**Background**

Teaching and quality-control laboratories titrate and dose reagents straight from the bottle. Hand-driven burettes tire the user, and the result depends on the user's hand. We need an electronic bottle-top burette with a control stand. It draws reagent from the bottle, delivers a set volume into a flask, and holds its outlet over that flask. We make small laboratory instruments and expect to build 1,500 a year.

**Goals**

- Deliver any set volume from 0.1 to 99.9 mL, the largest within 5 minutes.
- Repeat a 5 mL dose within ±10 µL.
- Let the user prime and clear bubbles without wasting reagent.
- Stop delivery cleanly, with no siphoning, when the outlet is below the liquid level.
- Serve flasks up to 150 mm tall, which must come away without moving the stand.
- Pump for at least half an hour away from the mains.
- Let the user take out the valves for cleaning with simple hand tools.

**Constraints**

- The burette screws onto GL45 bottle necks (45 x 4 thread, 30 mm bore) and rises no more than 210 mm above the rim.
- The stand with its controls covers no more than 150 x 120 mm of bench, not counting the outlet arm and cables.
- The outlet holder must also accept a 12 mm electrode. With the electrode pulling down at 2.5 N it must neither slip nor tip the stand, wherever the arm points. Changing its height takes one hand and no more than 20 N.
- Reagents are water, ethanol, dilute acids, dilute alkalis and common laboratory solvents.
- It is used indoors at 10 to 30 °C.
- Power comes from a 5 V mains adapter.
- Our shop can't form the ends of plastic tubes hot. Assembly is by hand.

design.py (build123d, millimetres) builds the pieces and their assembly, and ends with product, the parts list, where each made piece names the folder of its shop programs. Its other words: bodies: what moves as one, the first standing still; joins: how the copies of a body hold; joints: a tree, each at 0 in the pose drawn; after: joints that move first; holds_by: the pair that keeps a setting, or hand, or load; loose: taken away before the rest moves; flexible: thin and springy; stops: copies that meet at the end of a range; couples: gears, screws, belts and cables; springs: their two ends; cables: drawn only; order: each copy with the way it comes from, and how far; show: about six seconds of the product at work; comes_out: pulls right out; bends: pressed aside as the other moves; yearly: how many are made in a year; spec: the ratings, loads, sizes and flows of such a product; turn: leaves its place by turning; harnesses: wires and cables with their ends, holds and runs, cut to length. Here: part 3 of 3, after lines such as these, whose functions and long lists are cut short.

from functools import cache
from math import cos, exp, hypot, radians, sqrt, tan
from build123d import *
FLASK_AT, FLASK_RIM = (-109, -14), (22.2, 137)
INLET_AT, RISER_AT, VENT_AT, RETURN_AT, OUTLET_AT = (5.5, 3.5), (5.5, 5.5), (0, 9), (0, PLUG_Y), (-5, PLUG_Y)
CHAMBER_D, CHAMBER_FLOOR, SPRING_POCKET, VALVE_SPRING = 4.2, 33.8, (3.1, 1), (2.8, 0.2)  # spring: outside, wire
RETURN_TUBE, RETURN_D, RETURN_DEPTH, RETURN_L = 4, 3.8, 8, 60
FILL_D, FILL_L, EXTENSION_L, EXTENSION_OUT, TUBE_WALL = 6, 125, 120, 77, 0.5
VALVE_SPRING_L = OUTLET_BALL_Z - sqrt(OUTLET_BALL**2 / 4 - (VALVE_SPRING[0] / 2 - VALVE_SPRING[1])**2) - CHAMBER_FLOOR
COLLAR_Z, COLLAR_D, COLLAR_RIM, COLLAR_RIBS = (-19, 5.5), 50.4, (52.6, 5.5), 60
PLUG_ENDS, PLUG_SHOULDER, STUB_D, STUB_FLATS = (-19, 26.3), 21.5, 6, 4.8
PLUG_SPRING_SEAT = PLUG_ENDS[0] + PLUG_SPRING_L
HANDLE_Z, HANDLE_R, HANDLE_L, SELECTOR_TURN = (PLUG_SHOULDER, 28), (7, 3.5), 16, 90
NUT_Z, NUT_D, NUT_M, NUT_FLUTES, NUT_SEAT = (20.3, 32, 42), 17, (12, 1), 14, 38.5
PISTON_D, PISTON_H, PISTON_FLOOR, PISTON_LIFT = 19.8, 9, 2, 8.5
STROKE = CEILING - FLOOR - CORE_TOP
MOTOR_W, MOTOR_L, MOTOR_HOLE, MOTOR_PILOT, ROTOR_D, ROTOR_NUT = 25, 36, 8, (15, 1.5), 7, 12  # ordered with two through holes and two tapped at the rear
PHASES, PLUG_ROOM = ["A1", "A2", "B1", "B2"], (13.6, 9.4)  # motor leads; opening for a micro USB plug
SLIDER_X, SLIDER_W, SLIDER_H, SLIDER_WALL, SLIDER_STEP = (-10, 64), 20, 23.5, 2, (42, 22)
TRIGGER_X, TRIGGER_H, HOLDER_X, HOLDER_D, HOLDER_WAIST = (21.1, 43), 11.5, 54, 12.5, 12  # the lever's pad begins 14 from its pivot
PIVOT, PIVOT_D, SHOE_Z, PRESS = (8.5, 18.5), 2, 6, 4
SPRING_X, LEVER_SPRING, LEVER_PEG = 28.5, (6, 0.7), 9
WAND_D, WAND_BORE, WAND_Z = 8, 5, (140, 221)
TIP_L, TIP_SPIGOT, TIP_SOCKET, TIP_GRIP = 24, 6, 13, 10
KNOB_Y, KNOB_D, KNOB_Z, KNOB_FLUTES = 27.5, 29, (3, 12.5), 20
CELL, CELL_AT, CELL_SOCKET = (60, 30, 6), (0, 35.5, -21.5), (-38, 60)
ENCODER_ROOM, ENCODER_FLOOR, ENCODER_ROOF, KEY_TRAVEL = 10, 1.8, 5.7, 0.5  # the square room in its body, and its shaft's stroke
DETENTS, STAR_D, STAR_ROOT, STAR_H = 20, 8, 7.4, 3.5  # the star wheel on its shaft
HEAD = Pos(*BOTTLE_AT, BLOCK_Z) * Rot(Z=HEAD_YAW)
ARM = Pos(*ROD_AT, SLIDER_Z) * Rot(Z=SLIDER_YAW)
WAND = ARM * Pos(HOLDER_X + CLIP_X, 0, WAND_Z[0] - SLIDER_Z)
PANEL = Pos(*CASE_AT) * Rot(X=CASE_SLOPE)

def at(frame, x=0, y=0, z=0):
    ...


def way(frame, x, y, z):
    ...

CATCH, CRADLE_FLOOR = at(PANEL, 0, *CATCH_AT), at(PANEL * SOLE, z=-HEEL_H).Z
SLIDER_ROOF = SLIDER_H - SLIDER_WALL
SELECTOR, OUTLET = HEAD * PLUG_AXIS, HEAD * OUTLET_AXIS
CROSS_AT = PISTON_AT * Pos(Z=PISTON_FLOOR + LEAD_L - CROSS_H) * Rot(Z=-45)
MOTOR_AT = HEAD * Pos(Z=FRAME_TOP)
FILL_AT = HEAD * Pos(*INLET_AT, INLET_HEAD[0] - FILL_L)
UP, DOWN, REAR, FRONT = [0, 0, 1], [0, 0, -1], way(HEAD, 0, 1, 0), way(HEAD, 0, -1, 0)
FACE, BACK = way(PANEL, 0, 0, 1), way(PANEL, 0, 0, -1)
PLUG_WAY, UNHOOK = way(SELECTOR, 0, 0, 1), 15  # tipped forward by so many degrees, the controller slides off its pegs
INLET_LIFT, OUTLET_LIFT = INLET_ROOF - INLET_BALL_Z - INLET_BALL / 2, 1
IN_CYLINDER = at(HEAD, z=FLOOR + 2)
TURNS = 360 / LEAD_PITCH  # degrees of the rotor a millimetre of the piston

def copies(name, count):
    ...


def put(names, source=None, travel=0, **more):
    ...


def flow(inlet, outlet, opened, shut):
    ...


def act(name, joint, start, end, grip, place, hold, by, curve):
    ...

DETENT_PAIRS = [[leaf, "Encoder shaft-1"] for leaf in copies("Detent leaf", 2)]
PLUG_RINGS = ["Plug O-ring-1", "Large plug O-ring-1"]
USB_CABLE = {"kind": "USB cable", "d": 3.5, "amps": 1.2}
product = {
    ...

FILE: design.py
    "springs": [
        {"copy": "Coiled tube-1", "from": ["head", at(OUTLET, z=NUT_Z[2])], "to": ["wand", at(WAND, z=WAND_Z[1] - WAND_Z[0])]},
        {"copy": "Valve spring-1", "from": ["head", at(HEAD, *OUTLET_AT, CHAMBER_FLOOR)], "to": ["outlet ball", at(HEAD, *OUTLET_AT, CHAMBER_FLOOR + VALVE_SPRING_L)]},
        {"copy": "Plug spring-1", "from": ["head", at(SELECTOR, z=PLUG_SPRING_SEAT)], "to": ["selector", at(SELECTOR, z=PLUG_ENDS[0])]},
        {"copy": "Lever spring-1", "from": ["slider", at(ARM, SPRING_X, 0, SLIDER_ROOF)], "to": ["lever", at(ARM, SPRING_X, 0, 2)]},
    ],
    "order": [
        put("Base-1"), put("Weight-1", DOWN, 15), put(copies("Weight screw", 4), DOWN, 15), put(copies("Foot", 4), DOWN, 5),
        put("Lower rod-1", UP, 25), put("Upper rod-1", UP, 12),
        {"group": "controller", "steps": [
            put("Main board-1"), put("Display-1", FACE, 15), put(["Encoder-1", "Encoder shaft-1", "Snap dome-1", *copies("Detent leaf", 2)], FACE, 15),
            put(copies("Touch spring", 4), FACE, 15), put("Upper case-1", FACE, 30),
            {"group": "back", "steps": [put("Lower case-1"), put("Cell-1", FACE, 25)]}, put("@back", BACK, 30), put(copies("Case screw", 4), BACK, 25),
            put("Face tape-1", FACE, 15), put("Faceplate-1", FACE, 15), put("Knob-1", FACE, 15)]},
        put("@controller", turn={"at": CATCH, "axis": [1, 0, 0], "angle": UNHOOK}, path=[way(PANEL * Rot(X=UNHOOK), 0, 14, 0), [0, -100, 0]]),
        {"group": "slider", "steps": [
            put("Clamp lever-1"), put("Lever pin-1", way(ARM, 0, 1, 0), 20), put("Lever cradle-1", DOWN, 30), put("Lever spring-1", UP, 25),
            put("Slider-1", UP, 30), put("Wand clip-1", UP, 30)]},
        put("@slider", UP, 110),
        put("Bottle-1", [0, 1, 0], 100),
        {"group": "head", "steps": [
            put("Valve block-1"), put("Collar-1", UP, 70), put("Block shell-1", UP, 45),
            {"group": "selector", "steps": [put("Selector plug-1"), put(PLUG_RINGS, -PLUG_WAY, 30), put("Selector handle-1", PLUG_WAY, 12)]},
            put("@selector", PLUG_WAY, 45), put("Plug spring-1", -PLUG_WAY, 12), put("Selector cap-1", -PLUG_WAY, 10),
            {"group": "nipple", "steps": [put("Outlet nipple-1"), put("Nipple O-ring-1", REAR, 5)]},
            put("@nipple", FRONT, 22), put("Vent cap-1", REAR, 12),
            put("Valve spring-1", UP, 20), put("Outlet ball-1", UP, 15), put("Outlet seat-1", UP, 12),
            {"group": "inlet", "steps": [put("Inlet valve-1"), put("Inlet O-ring-1", UP, 5), put("Inlet ball-1", UP, 10)]}, put("@inlet", DOWN, 40),
            put("Bottle seal-1", DOWN, 25), put("Cylinder seal-1", UP, 10),
            {"group": "drive", "steps": [
                put("Frame-1"), put("Union ring-1", UP, 60), put(["Motor-1", "Motor rotor-1"], UP, 10), put(copies("Motor screw", 2), UP, 45),
                put(copies("Guide rod", 2), UP, 10),
                {"group": "screw", "steps": [put("Lead screw-1"), put("Crosspiece-1", UP, 12), put("Cross pin-1", way(CROSS_AT, 0, -1, 0), 12)]},
                put("@screw", UP, 125),
                {"group": "piston", "steps": [put("Piston-1"), put("Piston O-ring-1", UP, 10), put("Piston core-1", UP, 10)]},
                put("Cylinder pad-1", DOWN, 55), put("@piston", DOWN, 35), put("Cylinder-1", DOWN, 50)]},
            put("@drive", UP, 15),
            {"group": "rear", "steps": [put("Rear shell-1"), put("Head board-1", FRONT, 35), put(copies("Board screw", 2), FRONT, 35)]},
            put("@rear", REAR, 40),
            {"group": "front", "steps": [put("Front shell-1"), put("Window-1", FRONT, 15)]},
            put("@front", FRONT, 50), put(copies("Shell screw", 4), REAR, 35),
            {"group": "suction", "steps": [put("Tube extension-1"), put("Filling tube-1", UP, 50)]},
            put("Return tube-1", DOWN, 30), put("@suction", DOWN, 20)]},
        put("@head", UP, 225),
        put("Ferrule-1", FRONT, 10), put("Outlet nut-1", FRONT, 25),
        put("Wand-1", UP, 90), put("Coiled tube-1", in_place="threaded"),  # the outlet nut is tightened only after this
        put("Tip-1", DOWN, 15),  # it goes on the tube while that is drawn out below the wand, and then into the wand
        put("Flask-1", path=[[0, 0, -30], [-100, 0, 0]]),  # the slider is raised for this
    ],
    "spec": {
        "volts": 5, "watts": 6, "bar": 1, "range_c": [10, 30], "meets": ["water", "ethanol", "acids", "dilute alkalis", "solvents"],
        "mates": [["Collar-1", "GL45 cap"], ["Bottle-1", "GL45 neck"], ["Slider-1", "electrode 12 hole"]],
        "wetted": [*[f"{name}-1" for name in (
            "Bottle", "Tube extension", "Filling tube", "Inlet valve", "Inlet ball", "Valve block", "Cylinder seal", "Cylinder", "Piston", "Inlet O-ring", "Outlet seat",
            "Outlet ball", "Valve spring", "Selector plug", "Return tube", "Outlet nipple", "Nipple O-ring", "Ferrule", "Coiled tube", "Tip", "Flask")], *PLUG_RINGS],
        "flows": [
            flow(at(FILL_AT, z=2 - EXTENSION_OUT), IN_CYLINDER, {"inlet": INLET_LIFT}, {"inlet": 0}),
            flow(IN_CYLINDER, at(WAND, z=2 - TIP_L), {"outlet": OUTLET_LIFT}, {"outlet": 0}),
            flow(IN_CYLINDER, at(HEAD, *RETURN_AT, RETURN_DEPTH - RETURN_L), {"outlet": OUTLET_LIFT, "selector": SELECTOR_TURN}, {"outlet": OUTLET_LIFT, "selector": 0})],
        "work": [{"drive": "motor", "by": "motor", "out": "piston", "travel": 31.8, "newtons": 42, "rated": 33}],  # 1 bar and the lip's drag; the torque while it runs
        "loads": [{"in": "Cylinder-1", "bar": 1}, {"on": "Slider-1", "newtons": 3, "way": DOWN, "at": at(ARM, HOLDER_X, 0, SLIDER_STEP[1])}],
        "acts": [
            act("set the filling tube's length", "extension", 0, 20, "Tube extension-1", at(FILL_AT, z=-30), "Filling tube-1",
                [["Tube extension-1", "Filling tube-1"]], [[0, 22], [1, 18], [20, 18]]),
            act("screw cap close", "collar", 720, 0, "Collar-1", at(HEAD, COLLAR_RIM[0] / 2, 0, COLLAR_Z[0] + 3), "Bottle-1",
                [["Bottle seal-1", "Bottle-1"], ["Collar-1", "Bottle-1"]], [[720, 30], [27, 30], [0, 1500]]),
            act("slide the wand into its clip", "wand", 25, 0, "Wand-1", at(WAND, z=70), "Slider-1", [["Wand clip-1", "Wand-1"]], [[25, 14], [24, 12], [0, 12]]),
            act("press the slider's lever", "lever", 0, PRESS, "Clamp lever-1", at(ARM, 30), "Slider-1", ["Lever spring-1"], [[0, 9], [PRESS, 11]]),
            act("raise the slider", "slider.slide", 0, 30, "Slider-1", at(ARM, 20, 0, 17), "Base-1", ["weight", "the coiled tube's pull"], [[0, 0.6], [30, 0.8]]),
            act("change the flask", "flask", 0, 100, "Flask-1", [*FLASK_AT, 115], "Base-1", ["weight"], [[0, 0.5], [100, 0.4]]),
            act("turn the selector to recirculate", "selector", 0, SELECTOR_TURN, "Selector handle-1", at(SELECTOR, HANDLE_L, 0, sum(HANDLE_Z) / 2), "Block shell-1",
                [[part, "Valve block-1"] for part in (*PLUG_RINGS, "Selector plug-1")], [[0, 14], [3, 11], [SELECTOR_TURN, 11]]),
            act("knob detent", "knob.turn", 0, 360 / DETENTS, "Knob-1", at(PANEL, KNOB_D / 2, KNOB_Y, 8), "Base-1",
                DETENT_PAIRS, [[0, 7], [4, 12], [9, 3], [14, -7], [18, -4]]),
            act("key press", "knob.slide", 0, KEY_TRAVEL, "Knob-1", at(PANEL, 0, KNOB_Y, KNOB_Z[1]), "Base-1",
                ["Snap dome-1", *DETENT_PAIRS, "the encoder's push switch"], [[0, 1.4], [0.06, 3.6], [0.16, 4.6], [0.28, 3.6], [0.42, 1.6], [KEY_TRAVEL, 2.7]]),
        ],
    },
    "harnesses": [  # the leads of motor and cell, and both cables
        {"name": "Motor leads", "after": "@drive",
         "ends": {"motor": {"on": "Motor-1", "by": "lead", "at": at(MOTOR_AT, 0, MOTOR_W / 2, 16), "out": REAR, "row": PLUG_WAY, "pitch": 1},
                  "board": {"board": "Head board-1", "ref": "J2"}},
         "runs": [["motor", 55, at(MOTOR_AT, 0, 15.3, 24), "board"]],
         "wires": [[net, f"motor.{k}", f"board.{k}", f"AWG28 {colour}", 0.5] for k, (net, colour) in enumerate(zip(PHASES, ("red", "blue", "green", "black")), 1)]},
        {"name": "Cell leads", "after": "Upper case-1",
         "ends": {"cell": {"on": "Cell-1", "by": "lead", "at": at(PANEL * Pos(CELL_AT), -CELL[0] / 2, -8, CELL[2] / 2), "out": [-1, 0, 0], "row": way(PANEL, 0, 1, 0), "pitch": 1.2},
                  "board": {"board": "Main board-1", "ref": "J4"}},
         "runs": [["cell", 60, "board"]],
         "wires": [[net, f"cell.{k}", f"board.{k}", f"AWG26 {colour}", amps] for k, (net, colour, amps) in enumerate((("BAT", "red", 1.2), ("NTC", "white", 0.01), ("GND", "black", 1.2)), 1)]},
        {"name": "Link cable",
         "ends": {"controller": {"board": "Main board-1", "ref": "J2"}, "head": {"board": "Head board-1", "ref": "J1"}},
         "runs": [["controller", 470, (-20, 54, 26), (-33, 80, 12), (-33, 150, 4), (0, 178, 6), (20, 176, 45), (22, 168, 150), (24, 140, 250), "head"]],
         "cables": [{**USB_CABLE, "from": "controller", "to": "head"}]},
        {"name": "Supply lead",  # it goes on to a bought 5 V mains adapter
         "ends": {"controller": {"board": "Main board-1", "ref": "J1"}, "adapter": {"by": "open", "at": (-42, 150, 2), "out": [0, -1, 0]}},
         "runs": [["controller", 130, (-34, 55, 25), (-42, 85, 4), "adapter"]],
         "cables": [{**USB_CABLE, "from": "adapter", "to": "controller"}]},
    ],
    "show": [
        {"light": True, "seconds": 0.3},
        {"move": {"motor": (STROKE - PISTON_LIFT) * TURNS, "inlet": INLET_LIFT, "knob.turn": 180}, "seconds": 1.5},
        {"move": {"inlet": 0, "selector": SELECTOR_TURN}, "seconds": 0.6},
        {"move": {"motor": 12 * TURNS, "outlet": OUTLET_LIFT}, "seconds": 0.8},
        {"move": {"outlet": 0, "selector": 0}, "seconds": 0.6},
        {"move": {"knob.slide": KEY_TRAVEL}, "seconds": 0.3},
        {"move": {"knob.slide": 0, "outlet": OUTLET_LIFT, "motor": -PISTON_LIFT * TURNS}, "seconds": 1.5},
        {"move": {"outlet": 0, "lever": PRESS}, "seconds": 0.3},
        {"move": {"slider.slide": 30}, "seconds": 0.8},
    ],
}
